**Background**

A brand that sells household goods online wants a robot vacuum and mop for flats with hard floors and thin rugs. The robot goes out by parcel and nobody shows the buyer how to use it. Returns mostly come from puddles, robots that get stuck, and worn parts that the owner can't change. The plan is 200,000 a year.

**Goals**

- Vacuum and wet-wipe in one pass, then return to the dock unaided.
- Hold at least 0.35 litres of dust and carry 0.3 kg of water.
- Run 1.8 hours on a charge at normal suction. Rated input is 30 W at high suction.
- Give at least 800 Pa at the fan.
- Travel at 0.2 m/s or more, and cross 12 mm door sills with the mop taken off.
- Notice a push of 5 N from the front or the side, and stop at stairs.
- Leave no puddle when standing still.
- Let the owner change wear parts without tools, and the battery with one screwdriver.

**Constraints**

- Pass under furniture with 90 mm of clearance, and turn on the spot between chair legs 400 mm apart. Soft parts may bend aside.
- Weigh no more than 4 kg without water.
- Use the brand's existing dock: two sprung contacts 76 mm apart, working 7 to 11 mm above the floor, 19 V at 0.8 A, with a 38 kHz infrared beacon.
- Meet IEC 60335-2-2.
- Take 10 g when set down hard; the carton deals with parcel drops. Anything that the owner opens must take a careless 10 N push past its end.
- Sell at about 200 euros, which allows a factory cost of 70 euros.

**Design reasoning**

## What the brief comes down to

With water the robot weighs up to 3.9 kg, or 38 N. I take 10 N on each drive wheel and leave the rest to a caster, a rear roller and the mop. Drag is about 6 N: 2 N rolling, 2 N from the wet pad and 2 N from the brushes. At 10 g a wheel sees 100 N.

## Fitting it all under 90 mm

| Choice | Taken | Alternative, and why it loses |
|---|---|---|
| Outline | Round, 350 mm | A square that turns within 400 mm is only 283 mm wide |
| Finding its way | Bumper, infrared, wheel encoders | A 15 mm scanner turret on this 79 mm body makes 94 mm, and costs more |
| Battery | Ten NiMH sub-C cells, 0.59 kg | Lithium saves about 0.4 kg, which 4 kg doesn't demand, but brings cell protection and dangerous-goods rules in the post |
| Wetting | Small pump | A gravity drip goes on wetting the floor at rest |
| Dust bin | Between the wheels, lifted out upward | At the tail it takes the water tank's place |

The cells take most of the height. They stand 44 mm tall on a floor at 12.5 mm, with the main board at 63 mm above them and the cover over that. They form a U round the caster, so the space beside it isn't wasted.

## Wheels that follow a sill

Each 68 mm wheel hangs on an arm that is also its gearbox. The arm pivots on the motor's axis, 54 mm from the axle, so the motor turns without swinging and its lead hardly moves. The wheel can drop 25 mm. A switch stops the drives past 22 mm, so a sill doesn't trip it but lifting the robot does.

A tension spring of about 16 N pulls 22 mm above the pivot: 16 × 22 / 53 = 6.6 N at the tyre. That is less than the 10 N on the wheel, so at rest the arm stays against its upper stop. Traction acts 46 mm below the pivot and also swings the arm down: above (10 − 6.6) × 53 / 46 = 3.9 N a wheel, the body can rise. Steady driving takes 3 N.

Climbing a 12 mm step takes 10 N × √(34² − 22²) = 0.26 N m, against the drive's 0.55 N m peak. The edge also asks for a grip of 26 / 22 = 1.2, so whether the treads catch it has to be tried.

The axle carries the wheel 13 mm inboard of its first bush. At 100 N that is 1,300 N mm, or 106 MPa in 5 mm steel. Just past the bush, where the axle steps down to 4 mm, it is 1,300 × 9.7 / 11.3 / 6.28 = 178 MPa. Soft C10C yields at about 180 MPa, so the wire must be cold drawn, for about 300 MPa.

## Five geared drives, one cluster gear

Brushed motors and spur gears of module 0.6 serve the cost aim. The same 40/12-tooth cluster is used nine times in each robot. Torques assume 85 % gear efficiency; the brush loads are estimates.

| Drive | Motor | Ratio | Output | Needed | Available |
|---|---|---|---|---|---|
| Wheel | 3 W, 4,500 rpm | 59.3 | 76 rpm, 0.27 m/s | 0.10 N m | 0.32 N m |
| Side brush | 2 W, 6,100 rpm | 40.7 | 150 rpm | 0.04 N m | 0.11 N m |
| Main brush | 8 W, 8,000 rpm | 6.7 | 1,200 rpm | 0.045 N m | 0.054 N m |

The main brush has the least margin. In a jam at 0.25 N m its teeth carry 0.25 / 0.0072 = 35 N, which puts about 57 MPa in the acetal cluster's pinion. That is near the material's limit, so the driver limits the current to 3 A. Warm acetal bears less, so that limit has to be proved on a hot gearbox, or lowered.

## From brush to exhaust

The brush throws dirt up a 45° throat straight into the bin. A rubber flap keeps it there. Air passes mesh, foam and a pleated filter, then a plenum under a bought 12 W, 900 Pa blower, and leaves through slots in the right side panel. Foam seals the bin's inlet and outlet.

## Water that stays put

The tank fills the tail and slides out backward with the mop. The top cover is recessed over it, so its roof stands 3.2 mm higher than the cover's seam would allow. Under the seam it would hold 0.285 kg, 0.015 kg too little; 3.2 mm over 53 cm² add 0.017 kg. The highest water stands 60 mm above the drip holes, or 0.59 kPa. The pump's outlet valve opens only at 5 kPa, so nothing siphons. The mop plate floats on two light springs and presses the pad down with about 4 N, while the rear roller carries the tail.

## Touch, stairs and the dock

The bumper moves 4 mm back and 2.5 mm to either side. Pegs in notches with 40° flanks turn a side push into a backward one, so two switches are enough. The springs hold about 1.8 N each and the switches trip after 1 mm, at roughly 4 N. The pegs need silicone grease, or friction can hold the bumper aside.

The front drop sensor looks down 35 mm ahead of the trailing caster's axle, which gives 0.13 s at full speed. Two more guard the sides. None looks down at the tail, which tank and mop cover. The controller therefore backs the robot only along the way it has just come, by the count of the wheel encoders since it was last set down. Only off the dock may it back without that, so the instructions must keep the dock well clear of stairs. The charging pads lie 76 mm apart and 8.8 mm above the floor.

## Pieces and processes

At 200,000 a year nearly every plastic piece earns its own injection mould. Walls get 0.6° of draft. The clips of mop plate, bin lid and hoods are formed through windows whose faces lean 3°, which saves side cores.

| Pieces | Material | Process |
|---|---|---|
| Chassis, battery hatch, ducts, brush housing | PC-ABS V0, as they surround battery, boards and fan | Injection moulding |
| Top cover, lid, side panels | ABS V0 | Injection moulding; polished moulds for cover and lid |
| Bumper frame, mop plate | ABS | Injection moulding |
| Bumper window, sensor lenses | PC | Injection moulding |
| Bin, tank shell | Clear ABS, to show the level | Injection moulding |
| Wheel arms, gear cases | PA6-GF30 in a flame-retardant V0 grade, as they hold the motors; the ordinary grade isn't V0 | Injection moulding |
| Wheel hoods, hubs | PA6-GF30, for stiffness | Injection moulding |
| Clusters; pinions and wheel gears; idler | Acetal; PA6; PA6-GF30 | Injection moulding |
| Tyres, side brush hubs | TPE | Moulded over their cores |
| Axles, caster stem | Steel C10C, nickel plated | Cold heading |
| Charging pads | Brass, nickel plated | Stamping |
| Seals, mop pad | Foam, fabric | Die cutting |

Motors, blower, pump, battery pack, bushes, switches, magnets and screws are bought.

## Leads

The main board has its sockets on the edges. Leads run over the brush housing and along both sides of the bin's well. The right side brush has its two wires crossed, so equal gearboxes turn the brushes against each other.

## Building and servicing

Gearboxes and the welded tank are built as separate units. Wheels, hoods, brush drives, fan, pump, main board and dust bin drop into the chassis from above. The top cover closes with six screws from below, and the bumper slides on from the front. Battery, hatch, brushes, tank and mop come last.

The owner lifts out the bin, pulls out the tank, unclips the brush guard and pulls the side brushes off their square spindles, all without tools. Two screws free the battery hatch.

## Check against the brief

| Target | Verdict |
|---|---|
| Vacuum and wipe in one pass | To be tested; the main brush runs ahead of the mop |
| Dust 0.35 l | Met: about 0.43 l after the slope and the filters |
| Water 0.3 kg | Met only on paper: 0.285 + 0.017 = 0.302 kg up to the filler's collar; walls 0.1 mm thicker take 0.003 kg, so the tank must grow a little |
| 1.8 h; 30 W | Run time to be tested: 3.0 Ah / 1.65 A = 1.8 h on paper, with no reserve for an aged pack, which takes cells of the same size with more capacity, or a lower draw; rated input met: 12 V × 2.5 A = 30 W |
| 800 Pa at the fan | Met by the blower's 900 Pa rating |
| 0.2 m/s | Met: 0.27 m/s |
| 12 mm sill | To be tested; the caster's radius is only 11 mm, so the nose must ride up first, with a push still to be worked out; the rear roller's cap, steep down to 4 mm, can catch on a narrow sill |
| 5 N touch; stairs | Touch and stairs ahead to be tested; stairs behind missed off the dock, where only the instructions guard the robot until its tail has a sensor; elsewhere to be tested: 100 mm forward allow 100 mm back, which is 0 mm past where it has stood, but slipping wheels falsify the count |
| No puddle | Siphoning is ruled out, 0.59 against 5 kPa; what the wet pad and the drip channel let go at rest is to be tested |
| Wear parts, battery | Met for brushes, filters, mop pad and battery; missed for the tyres, which are moulded onto their hubs |
| 90 mm; 400 mm | Met: 79 mm high; a turn on the spot sweeps 368 mm, as the wheels' axis lies 9 mm behind the centre |
| 4 kg | Met: 3.6 kg |
| Dock | Contacts met: 76 mm apart, 8.8 mm high; supply to be tested: charging takes up to 15 V × 0.8 A = 12 W and the logic 1.2 W of the dock's 15.2 W, which leaves 2 W for losses; the unaided return is to be tested |
| IEC 60335-2-2 | To be tested; the motor housings are of a V0 grade |
| 10 g | To be tested; the wheel hoods' screws all lie inboard of the arm's stop and are pried, with a pull that must be calculated first, and the arms' V0 grade is more brittle than the ordinary one |
| 10 N push | To be tested; on the open lid it puts 10 × 128 / 6 = 213 N on the stop, for which the hinge has yet to be calculated |
| 70 euros | Not costed, which has to come before the moulds; served by brushed motors, the shared cluster gear, NiMH cells and no scanner |

The price also costs some cleaning time, as the robot has no scanner to map the room.

## What has to change next

The model below doesn't contain these changes yet. They hold up the release of the pieces they touch.

Make each tyre a separate ring that the owner can stretch off its hub by hand, and widen the wheel's well, which leaves only 2.5 mm beside a tyre 4 mm thick. How far the well can widen toward the leads and the bin has to be worked out, and the ring's grip on the hub has to be tried out.

Add a drop sensor in the chassis's tongue, behind the rear roller, that looks down through openings in the tank's tray and the mop. Its room under the fan's duct has to be worked out.

Give the rear roller's cap, and the tank's boss inside it, a sloped front.

Make the tank hold about 0.01 kg more. Where it can grow has to be worked out.

design.py (build123d, millimetres) builds the pieces and their assembly, and ends with product, the parts list, where each made piece names the folder of its shop programs. Its other words: bodies: what moves as one, the first standing still; joins: how the copies of a body hold; joints: a tree, each at 0 in the pose drawn; after: joints that move first; holds_by: the pair that keeps a setting, or hand, or load; lifted: off the floor for this move; stops: copies that meet at the end of a range; couples: gears, screws, belts and cables; followers: pushed along until they touch; rolls: how it runs on the floor; springs: their two ends; cables: drawn only; order: each copy with the way it comes from, and how far; show: about six seconds of the product at work; comes_out: pulls right out; along: threaded on before the wire is fixed; bends: pressed aside as the other moves; limbs: a latch, tab or flap that bends as part of its piece; yearly: how many are made in a year; spec: the ratings, loads, sizes and flows of such a product; drives: what moves each axis; tools: tool points with their payload. Part 1 of 4:

FILE: design.py
"""Round robot vacuum and mop. X points forward, Y to its left, Z up; the origin is on the floor under its centre."""
import functools
import math

from build123d import *


SIDES = (1, -1)  # left, right
ROOF, WALL, THIN, RIB, DRAFT = 3, 2.5, 2, 1.5, 0.6  # mouldings: top, housing wall, inner wall, rib, draft in degrees
COVE, CASE_COVE, RIB_COVE = 1, 0.8, 0.6  # radii in the inside corners of housings, of gear cases, and of thin walls and ribs
SHUT_OFF, GATE_SINK = 3, 0.4  # the lean of faces on which a mould's halves shut, and the depth of a gate's pocket
SMALL, LARGE = 2.2, 2.9  # thread-forming screws
PILOT, CLEAR, BOSS = {SMALL: 1.75, LARGE: 2.3}, {SMALL: 2.5, LARGE: 3.2}, {SMALL: 4.8, LARGE: 6}

# Skin
HEIGHT, SHOULDER, SEAM, SKIRT, BELLY = 79, 74, 69.5, 17.5, 10
BODY_R, BUMPER_R, TOP_R, LEAN = 173, 175, 164, 1
FLOOR, CEILING = BELLY + WALL, HEIGHT - ROOF
LEDGE, RIM = 19.5, 22  # under and upper face of the chassis's rim
NOSE_CONE, TAIL_CONE = (141, 150.5), 148  # radii at which the belly rises
CHASSIS_R, INNER_R = 170.2, 162.5
PILLARS, PILLAR_TOP = [(116.5, 71.5), (-21, 158), (-140, 40)], 62

# Side panels
PANEL_END = [(-11, 172.6), (-4.4, 160.6)]  # the slanted face toward the bumper
VENT_ANGLE, VENT_W, VENT_Z, VENT_PITCH, VENT_H, VENTS = 128.5, 36, 30, 4.7, 1.6, 5
GROOVE_X, SEAM_ANGLE, EYE_Z, EYE_H = -17, 136.5, 59.5, 10
PANEL_LUGS, PANEL_LUG_Z, EYE_GAP = [(-38, 157), (-76, 143)], 30, 7

# Bumper
STROKE, FLOAT, FLANK = 4, 2.5, 40  # backward, sideways, and the slant that turns a side push backward
BAND, PANE_R, PANE_T, PANE_X = 28.5, 171.6, 2.8, 14
BUMPER_END = [(-2.2, 176), (4.4, 152)]
STRIP_R, STRIP_Z, STRIP_SCREW_R, STRIP_SCREWS = 155, 17.3, 166.4, (12.4, 36.4, 57.4, 83.3)
GUIDE_PEG, POST_R, POSTS = (13.5, 154.7), 166.6, (50, 76)  # the peg's front inner corner
SPRING_Y, SPRING_Z, SPRING_PAD_X, BUMPER_SPRING = 30, 41.2, 161.5, dict(wire=0.45, outer=6, fitted=16)
SWITCH_PAD_X, SWITCH_PAD_TOP, BUMP_SWITCH = 152, 45, (143.5, 47)
LEVER_FREE, LEVER_PRESSED = 9.5, 6  # reach of a microswitch's lever; it switches at 7.5
CARRIER_Z, CARRIER_SCREW, BAR_Z, BAR_R, BAR_SCREW = 36, (133, 65), 48, 155, (133, 20)
PAIRS, PAIR_PITCH, SHROUD_Z = [(150, 6.5, 3), (150, 16.5, 22), (148.5, 23.8, 60)], 6.4, 58.5  # infrared pairs: radius, angle, aim

# Top cover and lid
CROWN_R, BUTTON_X, BUTTON_D, BUTTON_BOARD_Z, BUTTON_BOARD_X = 152, 112, 20, 69.1, (104, 122)
BUTTON_SCREWS = [(BUTTON_X + side * 5, side * 17) for side in SIDES]  # the right one stands behind the main board's radio module
BUTTON_TRAVEL, START_SWITCH_H = 0.5, 2.2
LID_X, LID_Y, HINGE_X, HINGE_Z, HINGE_Y, LID_SWING = 46, 96, -82, 74, 104, 100
FINGER_X, FINGER_Y, FINGER_Z = (36.5, 62), 18, 65
ROCKER, ROCKER_Z, LID_MAGNET, MAGNET_D, MAGNET_H = (-66, 70), 70.5, (8, 90.5), 6, 1.5

# Gears
MODULE, SHIFT, BACKLASH = 0.6, 0.3, 0.12
PINION_T, CLUSTER_T, WHEEL_T, SIDE_T, IDLER_T, DRIVE_T = 12, 40, 64, 44, 40, 24
CASE, CASE_DEPTH, BRUSH_CASE_DEPTH, CLUSTER_GATE = 1.75, 11.5, 8.5, (3.8, 0)
STAGE = (0.4, 4, 7.6)  # where each stage's wheel starts, from the motor's wall
PIN_D, PIN_LENGTH, BRUSH_PIN_LENGTH, PIN_FOOT, PIN_PRESS, MOTOR_SCREW_Y = 2, 14, 10, -1, 0.02, 8.5


def apart(teeth, other=PINION_T):
    return MODULE * (teeth + other) / 2


def polar(r, angle, centre=(0, 0)):
    return centre[0] + r * math.cos(math.radians(angle)), centre[1] + r * math.sin(math.radians(angle))


def bearing_to(a, b):
    return math.degrees(math.atan2(b[1] - a[1], b[0] - a[0]))


def meeting(a, from_a, b, from_b):
    """The point at those distances from a and b, to the left of the way from a to b."""
    span = math.dist(a, b)
    return polar(from_a, bearing_to(a, b) + math.degrees(math.acos((from_a**2 + span**2 - from_b**2) / (2 * from_a * span))), a)


def wall_r(z):
    return BODY_R - (z - SKIRT) * math.tan(math.radians(LEAN))


def both(*points):
    return [(x, side * y) for x, y in points for side in SIDES]


# Drive wheels
TYRE_R, TYRE_W, TYRE_Y, HUB_R, TREADS, AXLE_X, AXLE_D = 34, 18, 111.5, 30, 26, -9, 5
ARM_Y, ARM_DISC_R, ARM_NECK, BARREL_R, ARM_SCREW_Y = 130, 27, 15, 18, 23
PIVOT_Z, DROP, TRUNNION_D, AXLE_END_D = 46, 25, 10, 4
WHEEL_TRAIN = [(0, 0), (apart(CLUSTER_T), 0), (2 * apart(CLUSTER_T), 0), (2 * apart(CLUSTER_T) + apart(WHEEL_T), 0)]
ARM = WHEEL_TRAIN[-1][0]
ARM_UP, ARM_DOWN = (math.degrees(math.asin((PIVOT_Z - TYRE_R + drop) / ARM)) for drop in (0, DROP))
PIVOT_X = AXLE_X + ARM * math.cos(math.radians(ARM_UP))
ARM_SCREWS = [(ARM, ARM_SCREW_Y), (ARM, -ARM_SCREW_Y), (-14.3, 0)]
WELL_Y, WELL_REAR = (109, 130.6, 147.3), (-46, -38)
WELL_FRONT = PIVOT_X + (ARM_NECK - (PIVOT_Z - RIM) * math.cos(math.radians(ARM_DOWN))) / math.sin(math.radians(ARM_DOWN))  # the lower stop
HOOD_SCREWS, HOOD_STEP = [(70.5, 113), (-53, 122), (8, 102)], 67.5
HOOK_R, HOOK_LEAN, HOOK_Y, WHEEL_SPRING = 23, 15, 141.8, dict(wire=0.8, outer=7, fitted=80)
HOOK = polar(HOOK_R, 90 - HOOK_LEAN, (PIVOT_X, PIVOT_Z))
DROP_SWITCH, STRIKER_R, STRIKER_ANGLE, THRUST_RIBS = (40, 118.5), 25, 52, (-90, -45)

# Side brushes
SIDE_BRUSH, BRUSH_R, DISH_R, HUB_D, SLEEVE_R, BRISTLE_SLOPE, BRUSH_TURN = (97, 106), 78, 33, 26, 27, 16, 28
SIDE_TRAIN = [(0, -3), None, polar(apart(SIDE_T), -62), (0, 0)]
SIDE_TRAIN[1] = meeting(SIDE_TRAIN[2], apart(CLUSTER_T), SIDE_TRAIN[0], apart(CLUSTER_T))
SIDE_EARS, SIDE_WALL_Z = [(21, -3), (-21, -3)], RIM + CASE + CASE_DEPTH
HUB_TOP, SPINDLE, SPINDLE_CATCH = 16.5, 4.8, 9.8

# Main brush
BAY_X, BAY_Y, ROLLER, ROLLER_Y, CORE_FLATS, CORE_R, CHEVRON = (5, 69), 87, (43, 20), 75, 15.5, 9.3, 80
LATCH_X, LATCH_Y, LATCH_W, THUMB_W, GUARD_HOOK_Y = 2.5, 66, 24, 16, 79
BITE = 0.5  # of the bristles into the floor
BRUSH_CASE_Y, BRUSH_MOTOR, BRUSH_CASE_SCREWS = 87.2, (48, 59), [(32, 31), (63.8, 47.5)]
IDLER = polar(apart(IDLER_T, DRIVE_T), 67, ROLLER)
BRUSH_TRAIN = [BRUSH_MOTOR, meeting(IDLER, apart(IDLER_T), BRUSH_MOTOR, apart(CLUSTER_T)), IDLER, ROLLER]
HOUSING_TOP, THROAT, THROAT_W, HOUSING_SCREWS, LUG_Z = 44.5, (20, 34.5), 70, [(19, 94), (19, -94), (58, -94)], 20.5

# Underside
CASTER_X, SOCKET_R, SOCKET_TOP, TRAIL, CASTER_R, CASTER_W = 120, 20.5, 31.8, 7.5, 11, 21
REAR_ROLLER, REAR_ROLLER_R, REAR_ROLLER_W, CROSS_PIN = -116, 7, 20, (2.5, 30)
CONTACT, CONTACT_SIZE, CONTACT_NOSE, CONTACT_LEG, CONTACT_T, MOUND_Z = (128, 38), (14, 18), 4.5, (-4.5, 0.5), 0.5, 9.3
DROP_SENSORS = [(148, 0), (153, 65.5), (153, -65.5)]  # radius, angle
SENSOR_PEG, SENSOR_BOARD, OPTIC_X, WEB = 9.5, (24, 9, 1.2), 4.6, 1.6
HATCH_X, HATCH_Y, HATCH_SCREW = 118.2, 69.6, (80, 73)
CELL_D, WRAP, PACK_H, CELL_X, BATTERY_ROOF = 23, 0.15, 44, 82.5, 57.5  # sub-C cells at the largest size of IEC HR23/43, with tabs and wrap
HATCH_TONGUE_Y, HATCH_TONGUE_W, HATCH_TONGUE_Z = 2 * CELL_D, 7, MOUND_Z + 2.3  # between two cells
BATTERY_PLUG, PLUG_SIZE = (97.1, -18.4), (5.6, 11)  # between the cells and the caster
MOP_REED, BIN_REED, REED = (-12, 96), (-9, -80), (14, 3, 3)

# Bin, fan and main board
BIN_X, BIN_Y, BIN_Z, BIN_TOP, SEAL_GAP, HANDLE_X = (-52, 30), 82, 16.5, 68.5, 3, -11
BIN_OPENING_Y, BIN_LATCH_X, BIN_LATCH_Z, BIN_LATCH_BARB = BIN_Y + 3.3, (1, 17), 70, 0.8
FILTER_W, FILTER_H, FILTER_X, FILTER_STACK = 96, 50, -47.7, 16
WELL_X, GRILLE_W, GRILLE_H = BIN_X[0] - 0.9, 102, 51
FAN_X, FAN_R, FAN_Z, DECK_Z, FAN_EARS, DUCT_SCREW, EXHAUST_X = -101, 36, 40, 37, (55, 160, 250), (-76, 53), -80
BOARD_X, BOARD_Y, BOARD_Z, BOARD_SCREWS = (72, 134), 58, 63, [(81, 45), (111, 45)]
SOCKETS = {  # the edge that each looks out over, and its place along it
    "battery": ("-Y", 90), "power switch": ("-Y", 102.5), "charging pads": ("+X", -50), "left wheel": ("-X", 29.5),
    "right wheel": ("-X", -29.5), "left side brush": ("+Y", 102), "right side brush": ("-Y", 112.5), "main brush": ("-X", 14),
    "fan": ("-X", -13), "pump": ("-X", 3), "sensor bar": ("+X", -1), "button board": ("+X", 16), "mop switch": ("-X", 41.5), "bin switch": ("-X", -41.5),
    "left drop sensor": ("+Y", 91), "right drop sensor": ("-Y", 121), "left beacon": ("+Y", 79), "right beacon": ("-Y", 79),
}

# Water
TANK_X, TANK_Y, TANK_TOP, TONGUE_X, TONGUE_Y, FILLER = -98.5, 108, 72.4, -151.5, 55, (-120, -84)
TANK_LATCH_X, GRIP_X, GRIP_W, GRIP_FLOOR, GRIP_LIP = (-118.5, -105.3), -159, 44, 42, 52
VALVE, INLET_X, PUMP, DRIP_X, DRIP_FEED_Y, DRIP_HOLES, WATER_BORE = (70, 17), -92, (-74, 97), -30, 96, (-55, 0, 55), 1.2
PAD_R, PAD_TONGUE, PAD_SHOULDER, PAD_T, PLATE_Z = 174, 104.5, -43, 3, 3.5
MOP_CLIPS, MOP_CLIP_W, MOP_PLAY, MOP_FLOAT = [(-107, 42), (-136, 42)], 6.4, 0.2, (-1.5, 1)
MOP_SEAT, MOP_SPRING = (-120, 32), dict(wire=0.45, outer=6, fitted=11)


# Outlines


def rect(x0, x1, y0, y1, r=0):
    with BuildSketch() as outline, Locations(((x0 + x1) / 2, (y0 + y1) / 2)):
        RectangleRounded(abs(x1 - x0), abs(y1 - y0), r) if r else Rectangle(abs(x1 - x0), abs(y1 - y0))
    return outline.sketch


def box(length, width, *places, r=0):
    return merged([rect(x - length / 2, x + length / 2, y - width / 2, y + width / 2, r) for x, y in places or [(0, 0)]])


def disc(d, *places):
    with BuildSketch() as outline, Locations(*places or [(0, 0)]):
        Circle(d / 2)
    return outline.sketch


def poly(*points):
    """A closed outline; an entry of four numbers is an arc through the first point to the second."""
    edges, here = [], points[-1][-2:]
    for point in points:
        edges.append(Edge.make_line(here, point) if len(point) == 2 else Edge.make_three_point_arc(here, point[:2], point[2:]))
        here = point[-2:]
    face = Face(Wire(edges))
    return Sketch([face if face.normal_at().Z > 0 else -face])


def even(*half):
    """An outline that is symmetric about X, from its left half."""
    return poly(*half, *[(x, -y) for x, y in half[::-1] if y])


def merged(outlines):
    with BuildSketch() as outline:
        add([face for each in outlines for face in each.faces()])
    return outline.sketch


def paired(outline):
    return merged([outline, Rot(180, 0, 0) * outline])


def rounded(outline, r, where=lambda corner: True):
    face = outline.face()
    return Sketch([face.fillet_2d(r, [corner for corner in face.vertices() if where(corner)])])


def grown(outline, by):
    return Sketch([Face(outline.face().outer_wire().offset_2d(by))])


def rib(points, t=WALL):
    """A wall of thickness t along straight lines that meet at right angles."""
    return merged([rect(min(a[0], b[0]) - t / 2, max(a[0], b[0]) + t / 2, min(a[1], b[1]) - t / 2, max(a[1], b[1]) + t / 2) for a, b in zip(points, points[1:])])


def grid(x0, x1, y0, y1, xs=(), ys=()):
    """Ribs across a rectangle, at those X and Y."""
    return merged([*[rect(x - RIB / 2, x + RIB / 2, y0, y1) for x in xs], *[rect(x0, x1, y - RIB / 2, y + RIB / 2) for y in ys]])


def sector(start, end):
    return poly((0, 0), polar(400, start), polar(400, (start + end) / 2), polar(400, end))


def gear_outline(teeth, shift):
    """Involute teeth of 20 degrees; the first points along +X."""
    pitch = MODULE * teeth / 2
    base, tip, root = pitch * math.cos(math.radians(20)), pitch + MODULE * (1 + shift), pitch - MODULE * (1.25 - shift)
    involute = lambda r: math.tan(math.acos(base / r)) - math.acos(base / r)
    thickness = MODULE * (math.pi / 2 + 2 * shift * math.tan(math.radians(20))) - BACKLASH / 2
    half = lambda r: math.degrees(thickness / (2 * pitch) + involute(pitch) - involute(max(r, base)))
    start = max(base, root)
    middle, points = (start + tip) / 2, []
    for tooth in range(teeth):
        flank = lambda r, side: polar(r, tooth * 360 / teeth + side * half(r))
        points += [flank(root, -1), *[flank(start, -1)] * (start > root), (*flank(middle, -1), *flank(tip, -1)), flank(tip, 1), (*flank(middle, 1), *flank(start, 1)), *[flank(root, 1)] * (start > root)]
    return poly(*points)


# Features


def prism(outline, z0, z1, draft=DRAFT, on=Plane.XY):
    """The outline at z0, drawn to z1 and narrowing by the draft (widening, if that is negative)."""
    base = on.offset(z0)
    way, solids = base.z_dir * (z1 - z0), []
    for face in outline.faces():
        solid = Solid.extrude(base * face, way)
        walls = [wall for wall in solid.faces() if abs(wall.normal_at().dot(base.z_dir)) < 0.5]
        solids.append(solid.draft(walls, Plane(base.origin, z_dir=way), draft) if draft else solid)
    return Part(solids)


def across(profile, y0, y1):
    """A profile in X and Z, drawn along Y."""
    return prism(profile, -y0, -y1, 0, Plane.XZ)


def along(profile, x0, x1, draft=0):
    """A profile in Y and Z, drawn along X."""
    return prism(profile, x0, x1, draft, Plane.YZ)


def turned(*profile, at=((0, 0),)):
    """A profile in radius and height, revolved about upright axes."""
    solid = Solid.revolve(Plane.XZ * poly(*profile).face(), 360, Axis.Z)
    return Part([Pos(*place) * solid for place in at])


def pad(outline, z0, z1, draft=DRAFT, on=Plane.XY):
    add(prism(outline, z0, z1, draft, on))


def pocket(outline, z0, z1, draft=DRAFT, on=Plane.XY):
    cut(prism(outline, z0, z1, draft, on))


def cut(*solids):
    add(list(solids), mode=Mode.SUBTRACT)


def keep(solid):
    add(solid, mode=Mode.INTERSECT)


def corners(solid, inside, where):
    """The edges at which two faces meet in a sharp inside corner, or in a sharp outside one."""
    first, sharp = {}, []
    for face in solid.faces():
        for edge in filter(where, face.edges()):
            normal = face.normal_at(edge @ 0.5)
            other = first.setdefault(edge, normal)
            if other.get_angle(normal) > 30 and (other.cross(normal).dot(edge % 0.5) > 0) == inside:
                sharp.append(edge)
    return sharp


def coved(solid, r, where=lambda edge: True):
    """The solid with its inside corners rounded."""
    solid = solid.solid()
    return solid.fillet(r, corners(solid, True, where))


def eased(solid, r, where=lambda edge: True):
    """The solid with its outside corners rounded; cut from a piece, it leaves round inside ones."""
    solid = solid.solid()
    return solid.fillet(r, corners(solid, False, where))


def rooted(walls, floor, r=COVE, where=lambda edge: True):
    """Walls with round roots where they stand on a floor (a solid, or the height of a level one), and with round inside corners."""
    floor = prism(disc(4 * BODY_R), floor, floor - 5, 0) if isinstance(floor, (int, float)) else floor
    return coved(floor + walls, r, where) - floor


def level(*heights):
    """Picks the edges that lie at one of those heights."""
    return lambda edge: any(all(abs((edge @ t).Z - z) < 0.01 for t in (0, 0.5, 1)) for z in heights)


def off_level(*heights):
    return lambda edge: not level(*heights)(edge)


def holes(d, places, z0, z1):
    pocket(disc(d, *places), z0, z1, 0)


def pilots(screw, places, mouth, end):
    pocket(disc(PILOT[screw] + 0.05, *places), mouth, end)


def bosses(screw, places, root, top):
    pad(disc(BOSS[screw], *places), top, root, -DRAFT)


def cup_lugs(places, base, seat):
    """Hollow towers that stand over the chassis's bosses and take their screws."""
    pad(disc(10.4, *places), base, seat + THIN)
    pocket(disc(6.8, *places), base, seat)
    holes(CLEAR[LARGE], places, seat, seat + THIN)


def studs(places, seat, through, staked):
    """Studs that pass through a board or a switch and are heat-staked over it."""
    way, end = math.copysign(1, through), seat + through
    pad(disc(1.9, *places), seat, end if staked else end + 3 * way)
    if staked:
        pad(disc(3.1, *places), end, end + way, 0)


def hook_span(root, width):
    """The room between a snap arm's sides, which lean, as the mould's halves shut beside them."""
    half = width / 2 + 3 * math.tan(math.radians(SHUT_OFF))
    return prism(rect(-9, 9, -half, half), root - 3, root + 15, SHUT_OFF)


def hook(root, catch, width, arm=1.3, barb=0.55, ramp=0):
    """An upright snap arm whose barb points along +X; with a ramp under the barb, a pull frees it."""
    nose = catch + barb * ramp
    top = nose + 2.4
    return prism(rect(-arm - 0.1, barb + 0.1, -width, width), root, top) & hook_span(root, width) & across(poly((-9, root), (9, root), (barb, nose), (barb, nose + 0.5), (-0.3, top), (-9, top)), -width, width)


def hook_window(root, catch, width, barb=0.55, ramp=0):
    """The way by which the mould reaches under the barb."""
    front, back = (prism(rect(x0, x1, -width, width), catch + 2 * ramp, root - 3, -lean) for x0, x1, lean in ((-1, barb + 0.8, SHUT_OFF), (0, 9, DRAFT)))
    window = front & back & hook_span(root, width)
    return window & across(poly((-1, root - 4), (2, root - 4), (2, catch + 2 * ramp), (-1, catch - ramp)), -width, width) if ramp else window


def mirrored(piece, about=Plane.XZ):
    with BuildPart() as other:
        add(piece)
        mirror(about=about, mode=Mode.REPLACE)
    return other.part


# Chassis and covers


def tail_air():
    """All that lies under the belly's rear cone."""
    return turned((0, 0), (180, 0), (180, SKIRT), (BODY_R, SKIRT), (TAIL_CONE, BELLY), (0, BELLY))


def tail_room(r):
    return turned((0, FLOOR), (TAIL_CONE - 0.4, FLOOR), (r, FLOOR + (r - TAIL_CONE + 0.4) * (SKIRT - BELLY) / (BODY_R - TAIL_CONE)), (r, 30), (0, 30))


def behind_bumper(r):
    """What stays inside that radius of the bumper, wherever it is pushed."""
    return disc(2 * r, (-STROKE, FLOAT)) & disc(2 * r, (-STROKE, -FLOAT))


def chassis_plan():
    tail = disc(2 * CHASSIS_R) & even((-2, 159), (-5.6, 159), (-22, 180), (-180, 180))
    nose = behind_bumper(INNER_R) & rect(-2.5, 180, -180, 180)
    return tail + nose - rect(-180, TANK_X + 0.5, -TANK_Y - 0.5, TANK_Y + 0.5)


def well_plan(grow=0, front=WELL_FRONT):
    """The opening for the left wheel and its arm."""
    return rect(WELL_REAR[0] - grow, front, WELL_Y[0] - grow, WELL_Y[1] + grow) + rect(WELL_REAR[1] - grow, front, WELL_Y[0], WELL_Y[2] + grow)


def battery_plan(grow=0):
    reach = CELL_D / 2 + WRAP + 0.6 + grow
    outline = rounded(rect(CELL_X - reach, CELL_X + CELL_D + reach, -2.5 * CELL_D - reach, 2.5 * CELL_D + reach), reach, lambda corner: corner.X > 100)
    return outline - disc(2 * (SOCKET_R + WALL - grow), (CASTER_X, 0)) if grow < WALL else outline


def hatch_plan(grow=0):
    outline = rounded(rect(BAY_X[1] + 0.2 - grow, HATCH_X + grow, -HATCH_Y - grow, HATCH_Y + grow), 12, lambda corner: corner.X > 100)
    return rounded(outline - disc(2 * (SOCKET_R + 1.4 - grow), (CASTER_X, 0)), 4 + grow, lambda corner: corner.X > 110 and abs(corner.Y) < 30)


def hatch_ears(grow=0):
    """They flare into the plate."""
    x, y = HATCH_SCREW
    return paired(disc(8.6 + 2 * grow, HATCH_SCREW) + poly((x - 8 - grow, HATCH_Y - 0.5), (x + 8 + grow, HATCH_Y - 0.5), (x + 3.1 + grow, y + 2.9), (x - 3.1 - grow, y + 2.9)))


def tongue_slots():
    """They take the hatch's tongues, and air the battery."""
    return prism(box(3.8, HATCH_TONGUE_W + 0.5, *both((HATCH_X + 0.9, HATCH_TONGUE_Y))), HATCH_TONGUE_Z - 0.1, BATTERY_ROOF + 3, -SHUT_OFF)


def guide_peg(back=0, inboard=0, outboard=0):
    """The bumper's left peg, or the notch in which it can move so far. Pushed inboard, it rides back along the slanted flank."""
    (x, y), chamfer = GUIDE_PEG, 0.6
    flank = (chamfer + inboard) * math.tan(math.radians(FLANK))
    return poly((x, y + chamfer), (x, y + 4 + outboard), (x - 6 - back, y + 4 + outboard), (x - 6 - back, y - inboard), (x - flank, y - inboard))


def at_sensors(outline):
    return merged([Rot(0, 0, angle) * Pos(r, 0) * Rot(0, 0, 90) * outline for r, angle in DROP_SENSORS])


def lens_window(inset=0):
    """One of a drop sensor's two windows."""
    return rounded(rect(WEB / 2 + inset, 11 - inset, inset - 3, 3 - inset), 2, lambda corner: corner.X > 5)


def thumb_recesses():
    return prism(paired(rect(LATCH_X - 12, LATCH_X + 1, LATCH_Y - THUMB_W / 2, LATCH_Y + THUMB_W / 2)), BIN_Z - THIN, BELLY - 1, -2)


def contact_plan(grow=0):
    x, y = CONTACT_SIZE[0] / 2 + grow, CONTACT_SIZE[1] / 2 + (grow or -2 * CONTACT_T)
    return rounded(rounded(rect(-x, x, -y, y), CONTACT_NOSE + grow, lambda corner: corner.X > 0), 1 + max(grow, 0) / 3, lambda corner: corner.X < 0)


def side_place(side):
    """A side brush's gearbox, on the floor under its output."""
    return Location((SIDE_BRUSH[0], side * SIDE_BRUSH[1], 0), (0, 0, 90 - 90 * side))


def platform_plan():
    return rect(TANK_X + 1.5, BIN_X[0] - 2, -TONGUE_Y - 5, TONGUE_Y + 5)


def tongue_plan():
    return rounded(rect(TONGUE_X, BIN_X[0] - 2, -TONGUE_Y, TONGUE_Y), 5, lambda corner: corner.X < -100)


def well_walls():
    """What stands on the chassis's floor: the fan's platform, the wells of wheels and bin, the ribs between them, and the walls that lead the air to the vents."""
    root, inboard, step, outboard = BELLY - 1, WELL_Y[0] - WALL / 2, WELL_Y[1] + WALL / 2, WELL_Y[2] + WALL / 2
    rear, arm_rear = (x - WALL / 2 for x in WELL_REAR)
    well_x, well_y = WELL_X - WALL / 2, BIN_Y + 3.5 + WALL / 2
    with BuildPart() as walls:
        pad(platform_plan(), RIM, root, -DRAFT)
        pad(paired(well_plan(WALL, WELL_FRONT + WALL)), RIM, root, -DRAFT)
        pad(paired(rib([(PIVOT_X + 21, inboard), (rear, inboard), (rear, step), (arm_rear, step), (arm_rear, outboard), (PIVOT_X + 7, outboard)])), RIM, PIVOT_Z)
        pad(paired(rect(WELL_FRONT + 1, PIVOT_X + 21 + WALL / 2, WELL_Y[0] - WALL, WELL_Y[0])), RIM, root, -DRAFT)
        pad(rib([(-0.5, well_y), (well_x, well_y), (well_x, -well_y), (-0.5, -well_y)]), FLOOR - 1, CEILING - WALL - 0.2)
        pad(paired(grid(0, 0, BIN_Y + 5, WELL_Y[0] - 1, (-43, -20, -3))), DECK_Z, root, -DRAFT)
        pad(paired(rib([(EXHAUST_X + 18.5, 110), (EXHAUST_X + 18.5, 155)])), SEAM - 3, root, -DRAFT)
        pad(disc(10, *both(PILLARS[1])), PILLAR_TOP, root, -DRAFT)
    floor = prism(disc(2 * BODY_R + 20), 0, RIM + 3, 0) - tail_room(BODY_R + 5)
    on_floor = rooted(walls.part, floor, COVE, off_level(RIM, DECK_Z)) & prism(disc(2 * CHASSIS_R - 1) & rect(TANK_X + 2, 180, -180, 180), 0, HEIGHT, 0)
    on_ledge = rooted(prism(rib([(rear, outboard), (PIVOT_X + 7, outboard)]), RIM, PIVOT_Z), RIM) & prism(rect(-5.4, PIVOT_X, outboard, 180), RIM, RIM + WALL, 0)
    return [on_floor, on_ledge, on_ledge.mirror(Plane.XZ)]


def tank_bay():
    """The wall round the tank. On the tank's side its root is tighter, to let the latches pass."""
    bay_x, bay_y, tongue_x, tongue_y = TANK_X + 0.5 + WALL / 2, TANK_Y + 0.5 + WALL / 2, TONGUE_X + 1.7, TONGUE_Y - 5.2
    half = [(-124.5, bay_y), (bay_x, bay_y), (bay_x, tongue_y), (tongue_x, tongue_y)]
    nooks = [(bay_x - WALL / 2, bay_y - WALL / 2), (bay_x - WALL / 2, tongue_y + WALL / 2), (tongue_x + WALL / 2, tongue_y - WALL / 2)]
    outline = rounded(rib(half + [(x, -y) for x, y in half[::-1]]), WALL / 2, lambda corner: any(math.dist((corner.X, abs(corner.Y)), nook) < 0.1 for nook in nooks))
    wall = prism(outline, RIM, SEAM - 1)
    fan_side = even((tongue_x, tongue_y), (bay_x, tongue_y), (bay_x, TONGUE_Y + 5), (BIN_X[0], TONGUE_Y + 5))
    tank_side = paired(rect(tongue_x, bay_x, tongue_y, TONGUE_Y - 1))
    catches = paired(Pos(TANK_LATCH_X[1], tongue_y) * poly((-2.6, 0), (-2.6, 1.2), (-0.8, 2.05), (0, 2.05), (0.85, 1.2), (0.85, 0)))
    with BuildPart() as bay:
        add(wall)
        add([rooted(wall, RIM, r) & prism(side, RIM, RIM + WALL, 0) for r, side in ((COVE, fan_side), (RIB_COVE, tank_side))])
        pad(catches, RIM, RIM + 3, 0)
    return bay.part


def make_chassis():
    brushes, pillars, caster = both(SIDE_BRUSH), both(*PILLARS), (CASTER_X, 0)
    root, inboard, outboard = BELLY - 1, WELL_Y[0] - WALL / 2, WELL_Y[2] + WALL / 2
    ring = lambda r, t: behind_bumper(r) - behind_bumper(r - t)
    contacts = lambda grow: merged([Pos(*place) * contact_plan(grow) for place in both(CONTACT)])
    gear_ears = [(SIDE_BRUSH[0] + x, side * (SIDE_BRUSH[1] + y)) for x, y in SIDE_EARS for side in SIDES]
    fixings = [(LARGE, both(*HOOD_SCREWS), PIVOT_Z, 10), (LARGE, HOUSING_SCREWS, LUG_Z, 8.5), (LARGE, both(*PANEL_LUGS), PANEL_LUG_Z, 10), (LARGE, both(CARRIER_SCREW), CARRIER_Z, 10),
               (LARGE, both(DUCT_SCREW), RIM + 8, 8.5), (SMALL, gear_ears, SIDE_WALL_Z - CASE, 8)]
    with BuildPart() as chassis:
        # the dished floor
        pad(chassis_plan(), RIM, root - 1)
        cut(turned((0, FLOOR), (NOSE_CONE[0] - 1, FLOOR), (NOSE_CONE[1] - 1, RIM), (0, RIM)) & prism(rect(-20, 180, -180, 180), 0, 30, 0))
        tail = tail_room(CHASSIS_R - 2.2) & prism(even((-5.5, 155), (-25, 180), (-180, 180), (-180, TANK_Y + 3), (TANK_X + 3, TANK_Y + 3)), RIM, root)
        cut(eased(tail, COVE, lambda edge: max((edge @ 0).Z, (edge @ 1).Z) < RIM - 1))
        # raised floors: the fan's tongue, brush dishes, sensor seats
        pad(tongue_plan(), RIM, LEDGE, 0)
        add(turned((0, root), (DISH_R + 3, root), (DISH_R + 3, BELLY + 0.5), (29, 18.6, 18, RIM), (0, RIM), at=brushes) & prism(behind_bumper(INNER_R - 0.5), 0, 30, 0))
        pad(at_sensors(box(35, 13.5)) & behind_bumper(INNER_R - 1), RIM, root, -DRAFT)
        # the wall behind the bumper
        pad(ring(INNER_R - 0.6, 1.3) & paired(sector(32, 38) + sector(55.5, 59.5) + sector(75, 80)), SEAM - 1.5, RIM - 1, -DRAFT)
        nose_wall = rounded(ring(INNER_R - 1.5, WALL) & sector(-29, 29), 100, lambda corner: abs(corner.Y) < 1)
        add(rooted(prism(rounded(nose_wall, COVE, lambda corner: abs(corner.Y) > 20), CARRIER_Z, RIM - 1, -DRAFT), RIM))
        # battery well, caster socket, pillars
        pad(rounded(rect(BAY_X[1] + 0.5, HATCH_X + 3, -HATCH_Y - 3, HATCH_Y + 3), 14, lambda corner: corner.X > 100), FLOOR + 1.7, root, 0)
        pad(box(20, 13, *both(HATCH_SCREW), r=6), FLOOR + 3.5, root, -DRAFT)
        bosses(SMALL, both(HATCH_SCREW), root, RIM - 1)
        socket = turned((0, root), (SOCKET_R + WALL, root), (SOCKET_R + WALL - 0.3, SOCKET_TOP + WALL), (4.3, SOCKET_TOP + WALL), (4.2, SOCKET_TOP + 11), (0, SOCKET_TOP + 11), at=[caster])
        add(rooted(socket, FLOOR))
        add(coved(prism(battery_plan(THIN), FLOOR - 1, BATTERY_ROOF + THIN) + socket, COVE, lambda edge: edge.center().Z > FLOOR))
        pad(disc(10, *pillars[:2]), PILLAR_TOP, root, -DRAFT)
        add(rooted(prism(disc(10, *pillars[4:]), PILLAR_TOP, RIM, -DRAFT), RIM))
        bosses(SMALL, both(*BOARD_SCREWS), BATTERY_ROOF + 1, BOARD_Z)
        pad(paired(Pos(*PILLARS[0]) * Rot(0, 0, 55) * rect(-8.5, 0, -4, 4)), BATTERY_ROOF + 1, root, -DRAFT)  # ties to the nearest wall
        # walls of the wheel wells, the bin's well and the tank's bay
        add([*well_walls(), tank_bay()])
        pad(paired(Pos(*HOOD_SCREWS[1]) * rect(0, 5.5, -2.2, 2.2) + Pos(*HOOD_SCREWS[2]) * rect(-2.2, 2.2, 0, 5.5)), PIVOT_Z - 1, root, -DRAFT)
        pocket(box(8, GRILLE_W + 0.4, (WELL_X - WALL / 2, 0)), RIM, CEILING, -DRAFT)  # takes the fan's grille
        pad(rect(TANK_X + 1.5, EXHAUST_X + 22, -104, -102.2), FAN_Z - 1.75, root, -DRAFT)  # rest of the exhaust duct
        # drip channel and floor ribs
        pad(rect(DRIP_X - 5, DRIP_X + 5, DRIP_HOLES[0] - 8, DRIP_FEED_Y + 7) + rect(-8, -6.4, -70, 70), BIN_Z, root, -DRAFT)
        pad(grid(BIN_X[0] - 2, -7, -BIN_Y - 4, BIN_Y + 4, (-43, -18), range(-70, 71, 14)), BIN_Z, root, -DRAFT)
        quarter = grid(TANK_X + 2, BIN_X[0] - 2, TONGUE_Y + 4, 160, (-84, -72), (66, 79)) + grid(TANK_X + 2, WELL_REAR[0] - 1, 0, 0, (), (114, 131)) + grid(TANK_X, WELL_REAR[1] - 1, 0, 0, (), (142,))
        pad(paired(quarter) & disc(2 * INNER_R), RIM, root, -DRAFT)
        # pump cup, water inlet and nipples
        add(rooted(prism(disc(27.5, PUMP), root, FLOOR + 12), FLOOR))
        cut(eased(prism(disc(23.2, PUMP), FLOOR, FLOOR + 12, -DRAFT), COVE, level(FLOOR)))
        pad(rect(TANK_X + 2, INLET_X + 2.2, VALVE[0] - 2.1, VALVE[0] + 2.1), RIM, root, -DRAFT)
        add([along(disc(3.6, VALVE), TANK_X + 1.5, TANK_X - 4.5, 1), along(disc(3.35, VALVE), TANK_X - 4.5, TANK_X - 6, 22)])
        pad(disc(2.9, (INLET_X, VALVE[0])), RIM, RIM + 7)
        pad(disc(2.9, (DRIP_X, DRIP_FEED_Y)), BIN_Z, BIN_Z + 7)
        pad(paired(rect(LATCH_X - 14, LATCH_X - 1, LATCH_Y - THUMB_W / 2 - THIN, LATCH_Y + THUMB_W / 2 + THIN)), BIN_Z - 0.2, root, -DRAFT)  # roofs of the thumb recesses
        for screw, places, top, _ in fixings:
            bosses(screw, places, root, top)
        # the belly
        cut(tail_air())
        cut(turned((NOSE_CONE[0], 5), (180, 5), (180, LEDGE), (NOSE_CONE[1], LEDGE), (NOSE_CONE[0], BELLY)) & prism(rect(-3, 190, -190, 190), LEDGE + 1, 0, -DRAFT))
        cut(turned((0, root), (DISH_R, root), (DISH_R, BELLY), (27.5, 16.5, 18, LEDGE), (16.1, LEDGE), (16, 15.5), (14.1, 15.5), (14, LEDGE), (0, LEDGE), at=brushes))
        pad(disc(32, *brushes) - disc(28.2, *brushes), 15.5, LEDGE + 0.5, -1)
        pad(disc(44, *brushes), LEDGE, RIM, 0)  # the ledge reaches over the reliefs of the bumper's strip
        pocket(at_sensors(box(31, 9, r=3)), LEDGE, root, -2)
        pad(at_sensors(box(WEB, 5.2)), LEDGE, LEDGE - 1.5, 0)  # webs that keep each lamp's light from its receiver
        pad(at_sensors(box(WEB, SENSOR_BOARD[1] + 1)), RIM, RIM + 3, 0)
        pocket(rect(153.5, 157, -2, 2, 1.5) + (disc(2 * STRIP_R) - disc(2 * NOSE_CONE[1] + 1.5) & paired(sector(26, 31))), LEDGE, LEDGE + 0.8, 0)  # notches in the ledge
        cut(eased(prism(rect(TANK_X - 3, BIN_X[0] - 4.5, -TONGUE_Y - 2.5, TONGUE_Y + 2.5), LEDGE, root, -DRAFT), COVE, off_level(root)))
        pad(contacts(3.3), MOUND_Z, LEDGE - 1, -2)
        pocket(contacts(1.3), MOUND_Z + 2.2, RIM + 1, -2)
        pad(box(4, 1.4, *both(*[(145.5, 19 + 4 * k) for k in range(3)])), 14.5, LEDGE, -2)  # ribs beside the front sensor
        blister = (BRUSH_CASE_Y, BRUSH_CASE_Y + BRUSH_CASE_DEPTH + 2 * CASE)
        add(across(disc(24.4, ROLLER) & rect(0, 100, 0, BELLY + 1), BAY_Y, blister[1] + 2))
        cut(across(disc(20.8, ROLLER) & rect(0, 100, 0, FLOOR + 1), blister[0] - 1, blister[1] + 0.3))
        # openings and wells
        pocket(paired(well_plan()), RIM, root, -DRAFT)
        pocket(rect(*BAY_X, -BAY_Y, BAY_Y, 3) + box(7, LATCH_W + 0.6, *both((LATCH_X + 3.5, LATCH_Y))), FLOOR, 5, 0)
        cut(thumb_recesses())
        cut(eased(prism(battery_plan(), BELLY, BATTERY_ROOF), COVE, off_level(BELLY)))
        pocket(hatch_plan(0.2) + hatch_ears(0.2), root, BELLY + THIN, 0)
        pocket(disc(8.6, *both(HATCH_SCREW)), BELLY + THIN, BELLY + 3.6, 2)
        cut(tongue_slots())
        cut(eased(turned((0, root), (SOCKET_R, root), (SOCKET_R - 0.3, SOCKET_TOP), (2.2, SOCKET_TOP), (2.08, SOCKET_TOP + 11), (0, SOCKET_TOP + 11), at=[caster]), COVE, level(SOCKET_TOP)))
        pocket(disc(6.4, *pillars), PILLAR_TOP - WALL, root, -DRAFT)
        cut(*[across(disc(d, (PIVOT_X, PIVOT_Z)), side * (y - 2), side * (y + 2)) for side in SIDES for d, y in ((2 * BARREL_R - 0.4, inboard), (TRUNNION_D + 0.3, outboard))])
        pocket(disc(12, *brushes), LEDGE, RIM, 0)
        pocket(at_sensors(lens_window() + Rot(0, 0, 180) * lens_window()), LEDGE, RIM, 0)
        pocket(paired(guide_peg(STROKE, FLOAT, FLOAT)), LEDGE, RIM, 0)
        pocket(box(5.4, 1.3, *both(*[(CONTACT[0] - 2, CONTACT[1] + side * (CONTACT_SIZE[1] / 2 - 0.35)) for side in SIDES])), MOUND_Z, MOUND_Z + 2.2, 0)
        # water channel
        pocket(drip_plan(0.1), BELLY, BELLY + 1.5, 0)
        pocket(rect(DRIP_X - 1.5, DRIP_X + 1.5, DRIP_HOLES[0] - 2, DRIP_FEED_Y + 2), BELLY + 1.5, BELLY + 4, 0)
        holes(WATER_BORE, [(DRIP_X, DRIP_FEED_Y)], BELLY + 3, BIN_Z + 7)
        holes(WATER_BORE, [(INLET_X, VALVE[0])], VALVE[1] - 1, RIM + 7)
        cut(along(disc(WATER_BORE - 0.1, VALVE), TANK_X - 6, INLET_X))
        # screw holes and the seat of the battery's socket
        cut(*[prism(disc(PILOT[screw] + 0.05, *places), top, top - depth) for screw, places, top, depth in fixings])
        holes(CLEAR[LARGE], pillars, PILLAR_TOP - WALL, PILLAR_TOP)
        pilots(SMALL, both(*BOARD_SCREWS), BOARD_Z, BATTERY_ROOF)
        holes(PILOT[SMALL], both(HATCH_SCREW), BELLY, RIM - 1)
        pocket(box(*PLUG_SIZE, BATTERY_PLUG), BATTERY_ROOF - COVE, BATTERY_ROOF + THIN, 0)
        pocket(box(PLUG_SIZE[0] + 2.2, PLUG_SIZE[1] + 2.2, BATTERY_PLUG), BATTERY_ROOF + 1.2, BATTERY_ROOF + THIN, 0)
    return chassis.part


def drip_plan(grow=0):
    return rect(DRIP_X - 3.5 - grow, DRIP_X + 3.5 + grow, DRIP_HOLES[0] - 5 - grow, DRIP_FEED_Y + 5 + grow, 2)


def make_drip_bar():  # closes the water channel
    with BuildPart() as bar:
        pad(drip_plan(), BELLY, BELLY + 1.5, 0)
        holes(1, [(DRIP_X, y) for y in DRIP_HOLES], BELLY, BELLY + 1.5)
    return bar.part


def make_hatch():
    ears, top, z = both(HATCH_SCREW), BELLY + THIN, HATCH_TONGUE_Z
    tongue = poly((HATCH_X - 3.6, z), (HATCH_X + 2.4, z), (HATCH_X + 2.4, z + 1.2), (HATCH_X + 1.8, z + 1.8), (HATCH_X - 1.2, z + 1.8), (HATCH_X - 3.6, top))
    with BuildPart() as hatch:
        pad(hatch_plan() + hatch_ears(), BELLY, top, 0)
        pad(disc(8.2, *ears), top, BELLY + 3.6, 2)
        add([across(tongue, side * HATCH_TONGUE_Y - HATCH_TONGUE_W / 2, side * HATCH_TONGUE_Y + HATCH_TONGUE_W / 2) for side in SIDES])  # they carry the front edge
        pad(box(1.2, 130, (CELL_X - 6, 0), (CELL_X + 6, 0)) + box(1.2, 34, *both((CELL_X + CELL_D, 2 * CELL_D))), top, FLOOR, 0)  # ribs under the cells
        holes(4.8, ears, BELLY, top)
        holes(CLEAR[SMALL], ears, BELLY, BELLY + 4)
    return hatch.part


def contact(folded):
    """A charging pad; its legs pass through the floor and are folded over it."""
    t, y, z, leg = CONTACT_T, CONTACT_SIZE[1] / 2, CONTACT_T + 2.2, 3
    lower, upper = (y - 2 * t, 2 * t), (y - 2 * t, z - t)
    straight = [(y, z + leg - t + math.pi * 0.69 * t), (y - t, z + leg - t + math.pi * 0.69 * t)]
    over = [(y, z - t), (*polar(2 * t, 45, upper), y - 2 * t, z + t), (y - 2 * t - leg, z + t), (y - 2 * t - leg, z), (y - 2 * t, z), (*polar(t, 45, upper), y - t, z - t)]
    profile = poly((y - 2 * t, 0), (*polar(2 * t, -45, lower), y, 2 * t), *(over if folded else straight), (y - t, 2 * t), (*polar(t, -45, lower), y - 2 * t, t))
    with BuildPart() as part:
        pad(contact_plan(), 0, t, 0)
        add([along(profile, *CONTACT_LEG), along(Rot(0, 180, 0) * profile, *CONTACT_LEG)])
    return part.part


def make_contact():
    return contact(True)


def lid_plan(grow=0):
    return rounded(rect(HINGE_X, LID_X + grow, -LID_Y - grow, LID_Y + grow), 24 + grow, lambda corner: corner.X > 0)

def make_top_cover():
    seam_r, bead = wall_r(SEAM), HEIGHT - HINGE_Z
    stop_x = HINGE_X - bead * math.tan(math.radians(LID_SWING / 2))
    tail = lambda inset: prism(even((-3 - inset, 158), (-15 - inset, 180), (-180, 180)), SEAM, HEIGHT + 1)
    hinge_screws = both((HINGE_X - 5.5, HINGE_Y), (HINGE_X + 5.5, HINGE_Y))
    with BuildPart() as cover:
        add(turned((0, SEAM), (seam_r, SEAM), (wall_r(SHOULDER - 0.8), SHOULDER - 0.8), (171.8, SHOULDER, 171.2, SHOULDER + 0.6), (TOP_R + 1, HEIGHT - 0.5), (TOP_R, HEIGHT - 0.1, TOP_R - 1, HEIGHT), (0, HEIGHT)) & tail(0))
        pad(disc(2 * CROWN_R), HEIGHT, SEAM, -DRAFT)
        pad(behind_bumper(INNER_R - 0.5) & even((180, 180), (-3.5, 180), (-3.5, 157), (-20, 157)), SEAM, CEILING - 0.3)  # the ledge that the bumper rides on
        cut(turned((0, SEAM), (seam_r - WALL, SEAM), (seam_r - WALL - 0.05, SHOULDER - 1), (TOP_R - 0.8, CEILING), (0, CEILING)) & tail(2.8))
        pocket(disc(2 * (CROWN_R - WALL)), SEAM, CEILING)
        pocket(behind_bumper(INNER_R - WALL) & even((180, 180), (-1, 180), (-1, 154), (-20, 154)), SEAM, CEILING - 2.8)
        # ribs
        pad(grid(-170, HINGE_X - 9, -170, 170, (-102, -126, -150), (0, 22, -22, 62, -62, 116, -116)) & disc(2 * TOP_R - 3), SEAM + 0.5, CEILING + 0.5, -DRAFT)
        pad(grid(-80, 170, -170, 170, (-60, -30, 0, 30, 62, 92, 132), (28, -28, 62, -62, 112, -112)) & disc(2 * CROWN_R - 3) - lid_plan(1), CEILING - WALL, CEILING + 0.5, 0)
        # deck under the lid, finger dish under its front edge, switch pocket, bin opening, hinge slot
        dish = rect(*FINGER_X, -FINGER_Y, FINGER_Y, 8)
        pad(lid_plan(WALL), CEILING, CEILING - WALL, 0)
        pad(grown(dish, THIN), CEILING, FINGER_Z - THIN, 10)
        pad(box(20.5, 27, ROCKER, r=3), CEILING, ROCKER_Z - 1.5)
        pocket(lid_plan(0.3) + dish, HEIGHT, CEILING, 0)
        pocket(dish, CEILING, FINGER_Z, 10)
        pocket(box(16.5, 23, ROCKER, r=1), ROCKER_Z, CEILING, -DRAFT)
        pocket(box(12.7, 18.95, ROCKER), ROCKER_Z, ROCKER_Z - 2, 0)
        pocket(rect(BIN_X[0] - 2.3, BIN_X[1] + 1, -BIN_OPENING_Y, BIN_OPENING_Y, 3), CEILING, CEILING - WALL, 0)
        pad(paired(rect(BIN_LATCH_X[1] - 8, BIN_LATCH_X[1] + 2, BIN_OPENING_Y, BIN_OPENING_Y + WALL)), CEILING - WALL, BIN_LATCH_Z)  # the bin latches under these lips
        pocket(rect(stop_x, HINGE_X + bead + 0.5, -LID_Y - 0.3, LID_Y + 0.3), HEIGHT, CEILING - WALL, -DRAFT)
        # hinge saddles, bosses, button opening, magnet pockets
        pad(box(7.4, 12, *both((HINGE_X, HINGE_Y - 1))), HINGE_Z - 1.6, CEILING, -1)
        bosses(SMALL, hinge_screws, CEILING, HINGE_Z - 1.6)
        pocket(box(3.2, 17, *both((HINGE_X, HINGE_Y - 1))), HINGE_Z + 1.6, HINGE_Z - 2, -1)
        bosses(LARGE, both(*PILLARS), CEILING, PILLAR_TOP)
        bosses(SMALL, BUTTON_SCREWS, CEILING, BUTTON_BOARD_Z + 1.6)
        pilots(LARGE, both(*PILLARS), PILLAR_TOP, CEILING)
        holes(PILOT[SMALL], hinge_screws, SEAM, HEIGHT - 1)
        holes(PILOT[SMALL], BUTTON_SCREWS, SEAM, CEILING + 0.5)
        holes(BUTTON_D + 0.5, [(BUTTON_X, 0)], CEILING, HEIGHT)
        holes(MAGNET_D + 0.2, both(LID_MAGNET), CEILING, CEILING - MAGNET_H - 0.1)
        pocket(tank_plan(-0.3), SEAM - 1, TANK_TOP + 0.3)  # the tank's roof stands higher than the seam
    return cover.part


def make_lid():
    bead, hinge, knuckle = HEIGHT - HINGE_Z, (HINGE_X, HINGE_Z), 9
    with BuildPart() as lid:
        pad(lid_plan(), CEILING, HEIGHT, 0)
        add(across(disc(2 * bead, hinge) & rect(-100, HINGE_X, CEILING, HEIGHT + 1), -LID_Y, LID_Y))
        pad(box(1.5, 2 * (LID_Y - knuckle + 1), (HINGE_X - 2.3, 0), (HINGE_X + 2.3, 0)), CEILING, HINGE_Z - 1.7)  # ribs that spread the load of the stop
        for side in SIDES:
            add(across(disc(7, hinge) + rect(HINGE_X - 3.5, HINGE_X + 3.5, HINGE_Z, CEILING), side * (LID_Y - knuckle), side * LID_Y) & prism(box(12, knuckle, (HINGE_X, side * (LID_Y - knuckle / 2))), CEILING, SEAM, 1))
            cut(across(disc(2.95, hinge), side * (LID_Y - 7), side * LID_Y))
        holes(MAGNET_D + 0.2, both(LID_MAGNET), CEILING, CEILING + MAGNET_H + 0.1)
    return lid.part


def make_hinge_plate():
    with BuildPart() as plate:
        pad(box(17, 9, r=3), 0, THIN, 0)
        holes(CLEAR[SMALL], [(-5.5, 0), (5.5, 0)], 0, THIN)
    return plate.part


def make_button():
    r = BUTTON_D / 2
    with BuildPart() as button:
        add(turned((0, -2.2), (1.6, -2.2), (1.7, 1), (r - 1.6, 1), (r - 1.5, -1.2), (r + 2, -1.2), (r + 2, 0), (r, 0), (r - 0.1, ROOF - 0.4), (r - 0.5, ROOF), (0, ROOF - 0.3)))
    return button.part


VENT_PLANE = Plane((0, 0, 0), x_dir=(*polar(1, VENT_ANGLE + 90), 0), z_dir=(*polar(1, VENT_ANGLE), 0))


def panel_seam(side=1):
    """The groove behind the vents."""
    return Rot(0, 0, side * SEAM_ANGLE) * Pos(BODY_R, 0, SKIRT) * Rot(0, -LEAN, 0) * prism(even((-0.4, 0.15), (0.6, 0.6)), -1, SEAM - SKIRT + 1, 0)


def side_panel(side):
    outer, inner = wall_r, lambda z: wall_r(z) - WALL
    rows = [VENT_Z + VENT_PITCH * k for k in range(VENTS)]
    (x0, y0), (x1, y1) = PANEL_END
    tip = (x1 - 1.1, y1 - 0.6)
    beyond = (x0 + (x0 - x1), y0 + (y0 - y1))
    with BuildPart() as panel:
        add(turned((outer(SKIRT), SKIRT), (outer(SEAM), SEAM - 0.15), (inner(SEAM) - 0.2, SEAM), (inner(SEAM) - 0.3, SEAM + 2.5), (inner(SEAM) - 1.6, SEAM + 2.55), (inner(SEAM) - 1.6, SEAM - 2.5), (inner(SEAM - 5), SEAM - 5), (inner(SKIRT), SKIRT + 0.1)))
        keep(prism(poly(beyond, (x1, y1), (x1, TANK_Y + 0.3), (-190, TANK_Y + 0.3), (-190, 190)), 0, HEIGHT, 0))
        pocket(rect(-18, 0, 150, 180), SEAM, HEIGHT, 0)
        add(prism(poly(beyond, (x1, y1), tip, polar(30, VENT_ANGLE - 1, tip)), 0, HEIGHT, 0) & turned((150, SKIRT + 0.6), (outer(SKIRT) - 1, SKIRT + 0.1), (outer(SEAM) - 1, SEAM - 0.2), (150, SEAM - 0.7)))  # return at the bumper
        for lug in PANEL_LUGS:
            place = Pos(*lug) * Rot(0, 0, VENT_ANGLE)
            tab = across(poly((-4, PANEL_LUG_Z + 0.1), (20, PANEL_LUG_Z - 0.2), (20, PANEL_LUG_Z + WALL + 0.2), (-4, PANEL_LUG_Z + WALL - 0.1)), -8, 8) & prism(even((-4, 4.5), (20, 5)), 0, HEIGHT, 0)
            add(place * tab & prism(disc(2 * inner(PANEL_LUG_Z) + 2), 0, HEIGHT, 0))
            cut(place * prism(disc(CLEAR[LARGE]) + even((0, 1.55), (-5, 1.7)), 0, HEIGHT, 0))
        grooves = Part([turned((outer(z) + 1, z - 1.1), (outer(z) + 1, z + 1.1), (outer(z) - 0.5, z + 0.25), (outer(z) - 0.5, z - 0.25)) for z in rows])
        cut(grooves & prism(poly(polar(200, math.degrees(math.acos(GROOVE_X / BODY_R))), (0, 0), polar(200, VENT_ANGLE - 7)), 0, HEIGHT, 0))
        cut(panel_seam())
        pocket(box(VENT_W, VENT_H, *[(0, z) for z in rows], r=0.6), BODY_R - 6, BODY_R + 1, -1, VENT_PLANE)
        pocket(box(VENT_W, EYE_H, (0, EYE_Z), r=2), BODY_R - 6, BODY_R + 1, -DRAFT, VENT_PLANE)
    return panel.part if side > 0 else mirrored(panel.part)


def make_left_panel():
    return side_panel(1)


def make_right_panel():
    return side_panel(-1)


SENSOR_PEGS = [(SENSOR_PEG, 0), (-SENSOR_PEG, 0)]


def sensor_pegs(pegs, base, seat, staked):
    """Shouldered studs for a sensor board."""
    pad(disc(3.6, *pegs), base, seat, 1)
    studs(pegs, seat, math.copysign(SENSOR_BOARD[2], seat - base), staked)


def make_side_window(staked=True):
    back = BODY_R - 4.5
    with BuildPart() as window:
        pad(box(VENT_W - 0.4, EYE_H, r=2), 0, 6)
        keep(across(disc(2 * wall_r(EYE_Z), (0, -back)) & rect(-30, 30, 0, 10), -10, 10))
        pad(rect(VENT_W / 2 - 3, VENT_W / 2 - 0.2, -2, 2), 0, -THIN)  # takes the gate, clear of the panel
        sensor_pegs(SENSOR_PEGS, 0, -EYE_GAP, staked)
    return window.part


def make_drop_lens(staked=True):
    """The lamp and the receiver of a drop sensor have one each."""
    with BuildPart() as lens:
        pad(lens_window(0.1), 0, LEDGE - RIM, 0)
        pad(rounded(rect(WEB / 2 + 0.1, 13, -4.2, 4.2), 2, lambda corner: corner.X > 5), 0, 1.2, 0)
        pocket(box(5, 3.8, (OPTIC_X, 0), r=0.5), 1.2, -1.3, 1)
        sensor_pegs(SENSOR_PEGS[:1], 1.2, 3, staked)
    return lens.part


# Bumper


def bumper_span(inset=0):
    """What lies ahead of the bumper's slanted ends."""
    return even(*[(x + inset, y) for x, y in BUMPER_END[::-1]], (BUMPER_END[0][0] + inset, 190), (190, 190))


def strip_screws():
    return both(*[polar(STRIP_SCREW_R, angle) for angle in STRIP_SCREWS])


def rim_pegs():
    return both((SPRING_PAD_X + 1.6, SPRING_Y), *[polar(POST_R, angle) for angle in POSTS])


def make_bumper_frame():
    shelf, shelf_r, skirt_r = BAND - WALL, INNER_R + 2, BUMPER_R - WALL - 0.1
    parting = BAND - 1
    ends = lambda inset: prism(bumper_span(inset), parting, HEIGHT) + prism(bumper_span(inset), parting, BELLY)
    spring_post = rect(SPRING_PAD_X - 2.1, SPRING_PAD_X + 3.4, SPRING_Y - 5.4, SPRING_Y + 5.4) - rect(150, SPRING_PAD_X, SPRING_Y - 3.4, SPRING_Y + 3.4, RIB_COVE)
    posts = merged([paired(spring_post), *[Rot(0, 0, side * angle) * box(3.6, 8, (POST_R, 0)) for angle in POSTS for side in SIDES]])
    opening = lambda front: rounded(poly((PANE_X + 1, BAND), (front, BAND), (front, HEIGHT), (PANE_X - 1.5, HEIGHT)), 3.5, lambda corner: corner.X < front and corner.Y < 50)
    with BuildPart() as frame:
        add(turned((BUMPER_R - WALL, SKIRT), (BUMPER_R - 0.15, SKIRT), (BUMPER_R, parting), (BUMPER_R - 1.3, SEAM - 0.5), (BUMPER_R - 1.8, SEAM), (PANE_R + 0.55, SEAM), (PANE_R + 0.1, BAND), (shelf_r, BAND), (shelf_r, shelf), (skirt_r - COVE, shelf), (*polar(COVE, 45, (skirt_r - COVE, shelf - COVE)), skirt_r, shelf - COVE)))
        cut(across(opening(200), -190, 190))
        cut(*[prism(opening(PANE_X + 8), side * (BUMPER_R - 2.3), side * BUMPER_R, -35, Plane.XZ) for side in SIDES])  # the bevel round the window
        cut(turned((BUMPER_R - 1.2, BAND + 0.2), (BUMPER_R + 0.2, BAND - 1.2), (BUMPER_R + 0.2, BAND + 0.2)) & prism(rect(PANE_X + 5, 190, -190, 190), 0, HEIGHT, 0))
        add(turned((160, shelf), (BUMPER_R - 2, shelf), (BUMPER_R - 2, SEAM - 0.3), (160.5, SEAM - 0.3)) - prism(bumper_span(2.6), shelf, HEIGHT, -DRAFT))  # returns at both ends
        keep(ends(0))
        fillet(corners(frame.part, True, lambda edge: abs((edge @ 1).Z - (edge @ 0).Z) > 30), RIB_COVE)  # where the returns meet the wall
        pad(posts, shelf, SEAM)
        pad(paired(poly((SWITCH_PAD_X, 61), (SWITCH_PAD_X + 4.5, 61), (SWITCH_PAD_X + 1.6, 68.5), (SWITCH_PAD_X, 68.5))), shelf, SWITCH_PAD_TOP)  # the switches' pads end below the infrared pairs
        pad(disc(2.2, *rim_pegs()), SEAM, SEAM + 2.8, 0)
        bosses(SMALL, strip_screws(), parting, STRIP_Z + THIN)
        pilots(SMALL, strip_screws(), STRIP_Z + THIN, shelf + 0.5)
    return frame.part


def pane_span():
    """What lies ahead of the pane's ends, which lean behind the frame."""
    return prism(rect(PANE_X - 9, 190, -190, 190), BAND, HEIGHT, SHUT_OFF)


def rim_span():
    return prism(bumper_span(0.5), SEAM, HEIGHT, 4)


def make_bumper_window():
    top_r = PANE_R - (SEAM - BAND) * math.tan(math.radians(DRAFT))
    with BuildPart() as window:
        add(turned((PANE_R - PANE_T, BAND), (PANE_R, BAND), (top_r, SEAM), (top_r - PANE_T, SEAM)))
        keep(pane_span())
    return window.part


def make_bumper_rim():
    r = PANE_R - 0.2
    with BuildPart() as rim:
        add(turned((140, HEIGHT), (TOP_R - 1, HEIGHT), (TOP_R - 0.2, HEIGHT - 0.1, TOP_R + 0.6, HEIGHT - 0.5), (r - 0.9, SHOULDER + 0.6), (r - 0.3, SHOULDER, r - 0.1, SHOULDER - 0.8), (r, SEAM), (r - WALL, SEAM), (r - WALL - 0.05, SHOULDER - 1), (TOP_R - 1.2, CEILING), (140, CEILING)))
        pad(disc(4.6, *rim_pegs()[:2]), SEAM, SHOULDER + 1.8, -1)
        pad(disc(4.6, *rim_pegs()[2:]), SEAM, SHOULDER + 1.5, -1)
        pad(merged([Rot(0, 0, bearing_to((0, 0), peg)) * rect(math.hypot(*peg), r - THIN, -2, 2) for peg in rim_pegs()]), SEAM, SHOULDER + 0.8, -1)
        holes(2.3, rim_pegs(), SEAM, SEAM + 3)
        holes(2 * CROWN_R + 1, both((STROKE + 0.2, FLOAT)), SEAM, HEIGHT)
        keep(rim_span())
    return rim.part
